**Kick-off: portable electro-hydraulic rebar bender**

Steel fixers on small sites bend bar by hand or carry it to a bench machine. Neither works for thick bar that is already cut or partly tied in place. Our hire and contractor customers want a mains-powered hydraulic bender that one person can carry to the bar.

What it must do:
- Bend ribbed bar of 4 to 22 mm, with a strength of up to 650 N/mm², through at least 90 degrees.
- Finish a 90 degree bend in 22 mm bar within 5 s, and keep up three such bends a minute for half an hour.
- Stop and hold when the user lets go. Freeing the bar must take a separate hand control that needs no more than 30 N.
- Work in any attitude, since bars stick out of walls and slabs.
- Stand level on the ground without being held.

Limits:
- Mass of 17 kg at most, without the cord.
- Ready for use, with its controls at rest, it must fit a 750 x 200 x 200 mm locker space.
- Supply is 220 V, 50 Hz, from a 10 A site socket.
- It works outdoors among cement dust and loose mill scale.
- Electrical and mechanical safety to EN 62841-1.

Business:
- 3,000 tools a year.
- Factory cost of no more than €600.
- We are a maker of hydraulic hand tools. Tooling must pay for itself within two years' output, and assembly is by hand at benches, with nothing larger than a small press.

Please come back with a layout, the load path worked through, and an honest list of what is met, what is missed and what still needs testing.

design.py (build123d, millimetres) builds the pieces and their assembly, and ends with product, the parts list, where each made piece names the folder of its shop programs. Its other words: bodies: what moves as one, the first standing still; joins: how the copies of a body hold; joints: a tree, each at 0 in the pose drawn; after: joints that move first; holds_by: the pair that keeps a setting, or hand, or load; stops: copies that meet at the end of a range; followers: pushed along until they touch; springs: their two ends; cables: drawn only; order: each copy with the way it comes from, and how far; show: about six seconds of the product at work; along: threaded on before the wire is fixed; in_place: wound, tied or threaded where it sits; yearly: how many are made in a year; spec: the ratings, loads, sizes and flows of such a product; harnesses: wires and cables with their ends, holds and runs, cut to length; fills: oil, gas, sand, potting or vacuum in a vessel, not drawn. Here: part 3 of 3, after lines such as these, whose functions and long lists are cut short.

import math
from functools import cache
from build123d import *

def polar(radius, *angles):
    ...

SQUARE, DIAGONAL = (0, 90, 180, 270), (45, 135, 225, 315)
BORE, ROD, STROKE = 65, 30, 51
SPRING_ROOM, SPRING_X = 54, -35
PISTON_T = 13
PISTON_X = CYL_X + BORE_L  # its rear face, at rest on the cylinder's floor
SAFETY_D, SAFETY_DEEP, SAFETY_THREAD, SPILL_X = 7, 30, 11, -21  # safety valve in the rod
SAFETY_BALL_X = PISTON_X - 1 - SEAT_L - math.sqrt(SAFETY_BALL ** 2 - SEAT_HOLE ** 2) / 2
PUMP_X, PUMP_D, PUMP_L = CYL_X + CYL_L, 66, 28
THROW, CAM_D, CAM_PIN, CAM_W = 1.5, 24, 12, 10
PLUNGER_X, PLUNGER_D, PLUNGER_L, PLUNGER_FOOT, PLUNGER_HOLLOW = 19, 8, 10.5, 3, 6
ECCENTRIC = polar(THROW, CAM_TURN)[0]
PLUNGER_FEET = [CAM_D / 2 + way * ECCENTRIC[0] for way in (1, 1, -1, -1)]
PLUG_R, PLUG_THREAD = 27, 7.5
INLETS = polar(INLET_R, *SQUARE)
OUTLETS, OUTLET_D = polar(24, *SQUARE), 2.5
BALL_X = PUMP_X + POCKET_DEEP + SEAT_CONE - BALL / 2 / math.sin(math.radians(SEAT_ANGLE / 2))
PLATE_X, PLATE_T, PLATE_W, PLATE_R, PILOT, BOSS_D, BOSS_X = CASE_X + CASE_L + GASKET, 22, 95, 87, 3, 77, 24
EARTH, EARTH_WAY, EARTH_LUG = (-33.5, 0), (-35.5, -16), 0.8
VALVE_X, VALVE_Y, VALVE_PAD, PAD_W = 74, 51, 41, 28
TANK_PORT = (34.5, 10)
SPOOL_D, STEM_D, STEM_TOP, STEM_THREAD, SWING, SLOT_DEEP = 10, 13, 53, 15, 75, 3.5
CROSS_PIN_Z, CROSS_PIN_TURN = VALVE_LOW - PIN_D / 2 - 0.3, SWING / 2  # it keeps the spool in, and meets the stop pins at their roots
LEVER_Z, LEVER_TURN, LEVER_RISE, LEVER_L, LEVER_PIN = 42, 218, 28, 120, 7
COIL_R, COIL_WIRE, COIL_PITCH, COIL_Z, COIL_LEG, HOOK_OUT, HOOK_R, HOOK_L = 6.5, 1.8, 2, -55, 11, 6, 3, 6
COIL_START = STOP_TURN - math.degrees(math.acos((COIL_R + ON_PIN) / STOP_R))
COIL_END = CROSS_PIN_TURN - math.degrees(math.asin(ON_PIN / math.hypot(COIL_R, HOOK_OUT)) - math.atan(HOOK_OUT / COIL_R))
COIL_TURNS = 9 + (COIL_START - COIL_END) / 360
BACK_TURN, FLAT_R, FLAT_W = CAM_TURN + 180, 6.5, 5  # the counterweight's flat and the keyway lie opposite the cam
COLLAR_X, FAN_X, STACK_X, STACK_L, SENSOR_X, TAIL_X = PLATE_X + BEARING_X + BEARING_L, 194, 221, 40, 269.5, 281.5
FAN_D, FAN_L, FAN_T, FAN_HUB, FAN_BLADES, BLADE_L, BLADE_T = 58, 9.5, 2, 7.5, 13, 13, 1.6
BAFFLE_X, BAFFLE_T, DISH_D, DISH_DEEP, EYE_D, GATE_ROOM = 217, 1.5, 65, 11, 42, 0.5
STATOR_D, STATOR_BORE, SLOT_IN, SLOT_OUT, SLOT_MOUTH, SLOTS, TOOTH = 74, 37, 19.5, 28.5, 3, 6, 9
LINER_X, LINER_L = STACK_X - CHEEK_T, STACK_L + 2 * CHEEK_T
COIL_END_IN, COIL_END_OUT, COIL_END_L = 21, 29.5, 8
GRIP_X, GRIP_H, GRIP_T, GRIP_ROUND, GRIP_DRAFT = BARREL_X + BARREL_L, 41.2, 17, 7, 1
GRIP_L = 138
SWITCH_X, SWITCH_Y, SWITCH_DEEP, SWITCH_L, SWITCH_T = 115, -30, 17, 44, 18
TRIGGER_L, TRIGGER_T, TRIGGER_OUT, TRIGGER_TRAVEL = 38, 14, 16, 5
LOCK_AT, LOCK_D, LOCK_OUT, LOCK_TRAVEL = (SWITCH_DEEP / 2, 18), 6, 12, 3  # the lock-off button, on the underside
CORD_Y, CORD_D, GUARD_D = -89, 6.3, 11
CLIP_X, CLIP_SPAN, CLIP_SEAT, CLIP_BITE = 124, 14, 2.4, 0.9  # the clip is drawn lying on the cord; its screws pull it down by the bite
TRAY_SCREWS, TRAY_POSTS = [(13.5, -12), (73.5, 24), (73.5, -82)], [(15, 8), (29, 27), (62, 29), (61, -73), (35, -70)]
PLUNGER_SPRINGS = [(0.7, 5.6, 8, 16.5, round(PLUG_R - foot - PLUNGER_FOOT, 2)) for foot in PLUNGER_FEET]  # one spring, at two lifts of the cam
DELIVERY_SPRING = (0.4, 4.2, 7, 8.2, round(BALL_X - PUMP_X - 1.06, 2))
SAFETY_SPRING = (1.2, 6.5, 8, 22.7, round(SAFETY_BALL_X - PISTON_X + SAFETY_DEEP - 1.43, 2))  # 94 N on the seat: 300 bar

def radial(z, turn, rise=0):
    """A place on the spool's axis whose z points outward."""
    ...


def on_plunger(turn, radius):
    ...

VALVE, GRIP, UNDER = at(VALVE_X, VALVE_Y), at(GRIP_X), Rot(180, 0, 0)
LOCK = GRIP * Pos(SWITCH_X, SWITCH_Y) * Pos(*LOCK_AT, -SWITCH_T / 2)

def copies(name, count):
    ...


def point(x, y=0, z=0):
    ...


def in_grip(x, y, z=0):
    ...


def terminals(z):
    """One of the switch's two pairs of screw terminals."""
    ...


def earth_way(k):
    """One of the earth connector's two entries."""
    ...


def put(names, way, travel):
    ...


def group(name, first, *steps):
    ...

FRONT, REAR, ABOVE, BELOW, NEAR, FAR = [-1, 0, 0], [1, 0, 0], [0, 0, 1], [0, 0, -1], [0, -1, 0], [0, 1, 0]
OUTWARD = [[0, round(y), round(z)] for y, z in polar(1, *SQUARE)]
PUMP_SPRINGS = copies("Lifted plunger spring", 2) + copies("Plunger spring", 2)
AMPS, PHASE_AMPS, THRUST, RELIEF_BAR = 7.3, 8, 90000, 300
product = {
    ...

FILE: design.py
    "joints": [
        {"name": "ram", "type": "slide", "on": "frame", "moves": "ram", "at": point(0), "axis": FRONT, "range": [0, STROKE]},
        # The valves' balls lift as far as the flow takes them; their springs would let them go further
        {"name": "safety valve", "type": "slide", "on": "ram", "moves": "safety ball", "at": point(SAFETY_BALL_X), "axis": FRONT, "range": [0, 0.4], "holds_by": "load"},
        {"name": "motor", "type": "hinge", "on": "frame", "moves": "rotor", "at": point(COLLAR_X), "axis": REAR},
        {"name": "cam ring", "type": "hinge", "on": "rotor", "moves": "cam ring", "at": point(PUMP_X + PLUNGER_X, *ECCENTRIC), "axis": REAR},
        *[{"name": f"plunger {k}", "type": "slide", "on": "frame", "moves": f"plunger {k}", "at": point(PUMP_X + PLUNGER_X, y, z), "axis": way,
           "range": [round(CAM_D / 2 + throw - foot, 2) for throw in (-THROW, THROW)]} for k, (way, foot, (y, z)) in enumerate(zip(OUTWARD, PLUNGER_FEET, INLETS), 1)],
        *[{"name": f"delivery valve {k}", "type": "slide", "on": "frame", "moves": f"ball {k}", "at": point(BALL_X, y, z), "axis": FRONT, "range": [0, 1.2], "holds_by": "load"}
          for k, (y, z) in enumerate(OUTLETS, 1)],
        {"name": "release", "type": "hinge", "on": "frame", "moves": "lever", "at": point(VALVE_X, VALVE_Y), "axis": BELOW, "range": [0, SWING]},
        {"name": "trigger", "type": "slide", "on": "frame", "moves": "trigger", "at": point(GRIP_X + SWITCH_X, SWITCH_Y), "axis": REAR, "range": [0, TRIGGER_TRAVEL],
         "after": {"lock-off": LOCK_TRAVEL}},
        {"name": "lock-off", "type": "slide", "on": "frame", "moves": "lock button", "at": list(LOCK.position), "axis": ABOVE, "range": [0, LOCK_TRAVEL]},
    ],
    "stops": [
        {"joint": "ram", "at": 0, "between": ["Piston-1", "Cylinder-1"]}, {"joint": "ram", "at": STROKE, "between": ["Piston-1", "Head-1"]},
        {"joint": "release", "at": 0, "between": ["Cross pin-1", "Stop pin-1"]}, {"joint": "release", "at": SWING, "between": ["Cross pin-1", "Stop pin-2"]},
    ],
    "followers": [{"joint": f"plunger {k}", "between": [f"Plunger-{k}", "Cam ring-1"], "toward": -1} for k in range(1, 5)],
    "springs": [
        *[{"copy": name, "from": ["frame", point(SPRING_X)], "to": ["ram", point(PISTON_X - PISTON_T)]} for name in ("Return spring-1", "Inner return spring-1")],
        {"copy": "Safety spring-1", "from": ["ram", point(PISTON_X - SAFETY_DEEP)], "to": ["safety ball", point(PISTON_X - SAFETY_DEEP + SAFETY_SPRING[4])]},
        *[{"copy": PUMP_SPRINGS[k - 1], "from": [f"plunger {k}", list(on_plunger(turn, PLUG_R - sizes[4]).position)], "to": ["frame", list(on_plunger(turn, PLUG_R).position)]}
          for k, (turn, sizes) in enumerate(zip(SQUARE, PLUNGER_SPRINGS), 1)],
        *[{"copy": f"Delivery spring-{k}", "from": ["frame", point(PUMP_X, y, z)], "to": [f"ball {k}", point(PUMP_X + DELIVERY_SPRING[4], y, z)]}
          for k, (y, z) in enumerate(OUTLETS, 1)],
        {"copy": "Lever spring-1", "from": ["frame", list((VALVE * Rot(0, 0, COIL_START) * Pos(COIL_R, COIL_LEG, COIL_Z)).position)],
         "to": ["lever", list((VALVE * Rot(0, 0, COIL_END) * Pos(COIL_R, -HOOK_OUT, COIL_Z + COIL_TURNS * COIL_PITCH + HOOK_L)).position)]},
    ],
    "order": [
        {"put": ["Cylinder-1"]},
        group("pump", "Pump body-1", put(["Nose bearing cup-1", "Nose bearing needles-1"], REAR, 30), put(["Cam needles-1", "Cam ring-1"], REAR, 20),
              *[put(name, way, 30) for k, way in enumerate(OUTWARD, 1) for name in (f"Plunger-{k}", PUMP_SPRINGS[k - 1], f"Pump plug-{k}")],
              put(copies("Swarf magnet", 3), REAR, 10), *[put(copies(name, 4), FRONT, 15) for name in ("Delivery ball", "Delivery spring", "Pump O-ring")]),
        put("@pump", REAR, 30), put(copies("Pump screw", 4), REAR, 40),
        group("piston", "Piston-1", put("Safety spring-1", REAR, 35), put("Safety ball-1", REAR, 20), put("Safety seat-1", REAR, 15), put("Piston seal-1", REAR, 15)),
        put("@piston", FRONT, 75), put(["Return spring-1", "Inner return spring-1"], FRONT, 140), put("Head gasket-1", FRONT, 90),
        group("head", "Head-1", put("Guide ring-1", REAR, 15), put("Rod seal-1", FRONT, 20), put("Rod wiper-1", FRONT, 15)),
        # A press holds the head down on the return springs while its screws go in
        put("@head", FRONT, 90), *[{"put": copies("Head screw", 10)[::way][:5], "path": [[-31, 0, 0], [0, 70 * way, 0]]} for way in (1, -1)],
        group("handle", "Loop handle-1", put("Saddle-1", BELOW, 40)),
        {"put": ["@handle"], "path": [[0, 0, -30], [-175, 0, 0]]}, put(copies("Saddle screw", 2), BELOW, 25),
        {"put": ["Shoe-1"], "path": [[-24, 0, 0], [0, 0, 70]]}, put("Shoe screw-1", ABOVE, 20),
        put("Former-1", ABOVE, 40), put("Former cap-1", ABOVE, 10), put("Former screw-1", ABOVE, 25),
        group("rotor", "Shaft-1", put("Fan-1", REAR, 100), put("Rotor key-1", [0, *polar(1, BACK_TURN)[0]], 5), put("Rotor core-1", REAR, 70),
              put(copies("Rotor magnet", 4), REAR, 45), put("Sensor magnet-1", REAR, 25)),
        group("bag", "Bag clamp-1", put("Air bag-1", FRONT, 10)),
        # A tube through the empty seal seat backs the bearing's inner ring while the rotor is pressed in
        group("drive", "Motor plate-1", put(["Main bearing inner-1", "Main bearing outer-1"], REAR, 20), put("Circlip-1", REAR, 10),
              put("Foot-1", BELOW, 15), put(copies("Foot screw", 2), BELOW, 25), put("@bag", FRONT, 10), put(copies("Bag screw", 4), REAR, 35),
              put("@rotor", REAR, 110), put("Shaft seal-1", FRONT, 90), put("Counterweight-1", FRONT, 40), put("Counterweight screw-1", [0, *polar(1, BACK_TURN)[0]], 10),
              put("Case gasket-2", FRONT, 85), put("Oil case-1", FRONT, 85)),
        # The oil case slides over the pump body, and so leads the shaft into both needle bearings by hand
        put("Case gasket-1", REAR, 40), put("@drive", REAR, 40), put(copies("Tie screw", 4), REAR, 120),
        put("Earth lock washer-1", REAR, 5), put("Earth screw-1", REAR, 15),
        group("stator", "Stator core-1", put("Stator cheek-1", FRONT, 10), put("Stator cheek-2", REAR, 10), put(copies("Slot liner", SLOTS), REAR, 50),
              {"put": ["Winding-1"], "in_place": "wound"}, put(copies("Slot wedge", SLOTS), REAR, 60)),
        group("housing", "Motor housing-1", put(copies("Housing sleeve", 4), FRONT, 10), put("Tolerance ring-1", FRONT, 100),
              put(["End bearing inner-1", "End bearing outer-1"], FRONT, 100), put("Hall board-1", FRONT, 90), put(copies("Hall screw", 2), FRONT, 100),
              put("@stator", FRONT, 85), put(copies("Stator screw", 2), FRONT, 85), put("Fan baffle-1", FRONT, 30)),
        # A mandrel through the housing's end pushes the tail bearing on by its inner ring
        put("@housing", REAR, 100), put(copies("Housing washer", 4), REAR, 20), put(copies("Housing screw", 4), REAR, 20),
        group("cooler", "Heat sink-1", put("Rectifier-1", NEAR, 5), put("Rectifier screw-1", NEAR, 12)),
        group("controller", "Controller-1", put("Power module-1", ABOVE, 10), put("@cooler", ABOVE, 25), put(copies("Module screw", 2), BELOW, 20), put("Tray-1", BELOW, 20)),
        put("Lower grip-1", BELOW, 50), put("Earth connector-1", ABOVE, 20), put("@controller", ABOVE, 60), put(copies("Tray screw", 3), ABOVE, 20),
        put(["Switch-1", "Trigger-1", "Lock button-1"], ABOVE, 25),
        put("Cord guard-1", ABOVE, 15), put("Cord clip-1", ABOVE, 10), put(copies("Clip screw", 2), ABOVE, 15),
        put("Upper grip-1", ABOVE, 50), put(copies("Grip screw", 5), BELOW, 55),
        group("spool", "Spool-1", put("Spool O-ring-2", BELOW, 85), put("Spool O-ring-1", BELOW, 55)),
        group("valve", "Valve case-1", put("@spool", ABOVE, 90), put("Cross pin-1", [*polar(1, CROSS_PIN_TURN)[0], 0], 25), put(copies("Stop pin", 2), BELOW, 15),
              put("Lever spring-1", BELOW, 35), put("Spool clip-1", NEAR, 20), put(copies("Port O-ring", 2), NEAR, 5)),
        put("@valve", FAR, 20), put(copies("Valve screw", 4), FAR, 35),
        put("Lever-1", list(Plane(radial(0, LEVER_TURN, LEVER_RISE)).z_dir), 20), put("Lever screw-1", ABOVE, 12), put("Dome nut-1", ABOVE, 12),
        put("Warning label-1", NEAR, 20),
        put(copies("Sealing ring", 2), ABOVE, 5), put(["Bleed plug-1", "Oil plug-1"], ABOVE, 12),
    ],
    "harnesses": [
        {"name": "Mains cord", "after": "Cord guard-1",
         "ends": {"mains": {"by": "open", "at": in_grip(GRIP_L + 8, CORD_Y), "out": FRONT}, "strip": {"by": "strip", "at": in_grip(CLIP_X - 7, CORD_Y), "along": FRONT},
                  "switch": terminals(-3.5), "earth": earth_way(1)},
         "holds": {"clip": {"by": "Cord clip-1", "at": in_grip(CLIP_X, CORD_Y), "along": FRONT}},
         "runs": [["mains", 22, "clip", 7, "strip"], ["strip", 45, in_grip(109, -83, -2), in_grip(117, -70, -3.5), "switch"],
                  ["strip", 58, in_grip(104, -89, 0), in_grip(92, -95, 4), in_grip(86, -98, -4), "earth"]],
         "cables": [{"kind": "3x1 mains cable", "d": CORD_D, "from": "mains", "to": "strip",
                     "cores": [["L", "1", "1", "brown", AMPS], ["N", "2", "2", "blue", AMPS], ["PE", "3", "3", "green-yellow", 0]]}],
         "wires": [["L", "strip.1", "switch.1", "1 mm2 brown", AMPS], ["N", "strip.2", "switch.2", "1 mm2 blue", AMPS], ["PE", "strip.3", "earth.1", "1 mm2 green-yellow"]]},
        # It is drawn through the baffle and past the stator as the motor housing goes on
        {"name": "Earth lead", "after": "Earth connector-1",
         "ends": {"connector": earth_way(0),
                  "earth": {"on": "Earth screw-1", "by": "ring M4", "at": point(PLATE_X + BOSS_X, *EARTH), "out": BELOW, "row": REAR, "after": "Earth screw-1"}},
         "holds": {"floor": {"by": "glue", "on": "Lower grip-1", "at": in_grip(76, -86.8, -13.2), "along": FRONT},
                   "boss": {"by": "glue", "on": "Lower grip-1", "at": in_grip(TRAY_SCREWS[0][0], -16.6, -19), "along": FRONT}},
         "runs": [["connector", 20, "floor", 105, in_grip(60, -80, -16), in_grip(30, -30, -18), "boss", 115, in_grip(0, -21, -19),
                   *[point(x, *EARTH_WAY) for x in (STACK_X + STACK_L, STACK_X + STACK_L / 2, STACK_X, BAFFLE_X, FAN_X + FAN_L)], "earth"]],
         "wires": [["PE", "connector.1", "earth.1", "1 mm2 green-yellow"]]},
        {"name": "Switched mains", "after": "Cord guard-1",
         "ends": {"switch": terminals(3.5), "live": {"board": "Controller-1", "ref": "J1"}, "neutral": {"board": "Controller-1", "ref": "J2"}},
         "runs": [["switch", 92, in_grip(114, -73, 5), in_grip(98, -83, 5), in_grip(78, -87.5, 7), in_grip(68, -90, 8), "live"],
                  ["switch", 112, in_grip(117, -76, 7), in_grip(98, -86, 9), in_grip(76, -87, 11), in_grip(56, -93, 11), "neutral"]],
         "wires": [["L_ON", "switch.1", "live.1", "AWG18 silicone brown", AMPS], ["N_ON", "switch.2", "neutral.1", "AWG18 silicone blue", AMPS]]},
        {"name": "Motor leads", "after": "Tray screw-1",
         "ends": {"winding": {"on": "Winding-1", "by": "lead", "at": point(LINER_X + LINER_L + COIL_END_L, -24, 7), "out": REAR, "row": ABOVE, "pitch": 3},
                  **{phase: {"board": "Controller-1", "ref": f"J{k}"} for k, phase in enumerate("UVW", 3)}},
         "runs": [["winding", 44, in_grip(17, -26, 6), "U"], ["winding", 58, in_grip(17, -26, 9), in_grip(25, -28, 11), "V"],
                  ["winding", 95, in_grip(17, -26, 14), in_grip(32, -29, 19), in_grip(53, -29, 19), "W"]],
         "wires": [[phase, f"winding.{k}", f"{phase}.1", f"AWG18 silicone {colour}", PHASE_AMPS] for k, (phase, colour) in enumerate(zip("UVW", ("red", "white", "black")), 1)]},
        {"name": "Hall leads", "after": "Tray screw-1",
         "ends": {"hall": {"board": "Hall board-1", "ref": "J1", "out": REAR, "after": "Hall board-1"}, "plug": {"board": "Controller-1", "ref": "J6"}},
         "runs": [["hall", 47, in_grip(4, 20, 2), in_grip(15, 23, 14), "plug"]],
         "wires": [[net, f"hall.{k}", f"plug.{k}", f"AWG26 silicone {colour}", 0.02]
                   for k, (net, colour) in enumerate({"+5V": "red", "HALL1": "yellow", "HALL2": "orange", "HALL3": "white", "GND": "black"}.items(), 1)]},
    ],
    "fills": [{"in": "Oil case-1", "of": "mineral oil", "litres": 0.19}, {"in": "Cylinder-1", "of": "mineral oil", "litres": 0.17},  # ISO VG 46, bled and sealed
              {"in": "Tray-1", "of": "potting", "litres": 0.045}],
    "show": [
        {"move": {"lock-off": LOCK_TRAVEL}, "seconds": 0.2}, {"move": {"trigger": TRIGGER_TRAVEL}, "seconds": 0.3},
        {"move": {"motor": 3600, "ram": STROKE}, "seconds": 2.9, "steady": True}, {"move": {"trigger": 0}, "seconds": 0.2}, {"move": {"lock-off": 0}, "seconds": 0.1},
        {"move": {"release": SWING}, "seconds": 0.4}, {"move": {"ram": 0}, "seconds": 2}, {"move": {"release": 0}, "seconds": 0.4},
    ],
    "spec": {
        "size": [640, 180, 175], "grams": 14800, "volts": 220, "watts": 1600, "rpm": 13000, "use": "held, outdoor", "mates": [["Oil case-1", "M8x1"]],
        "loads": [{"in": "Cylinder-1", "bar": RELIEF_BAR}, {"joint": "ram", "newtons": THRUST}],
        "work": [{"drive": "motor", "by": "motor", "out": "plunger 1", "travel": 2 * THROW}, {"drive": "ram", "by": "fluid", "out": "ram", "travel": STROKE}],
        "flows": [
            {"of": "mineral oil", "bar": RELIEF_BAR, "in": point(PUMP_X + PUMP_L - 1, *INLETS[2]), "out": point(PISTON_X + 2, *OUTLETS[2]),
             "open": {"delivery valve 3": 1.2}, "shut": {"delivery valve 3": 0}},
            {"of": "mineral oil", "bar": RELIEF_BAR, "in": point(PISTON_X + 2, *OUTLETS[0]), "out": point(PUMP_X - 1, *TANK_PORT), "open": {"release": SWING}, "shut": {"release": 0}},
        ],
    },
}
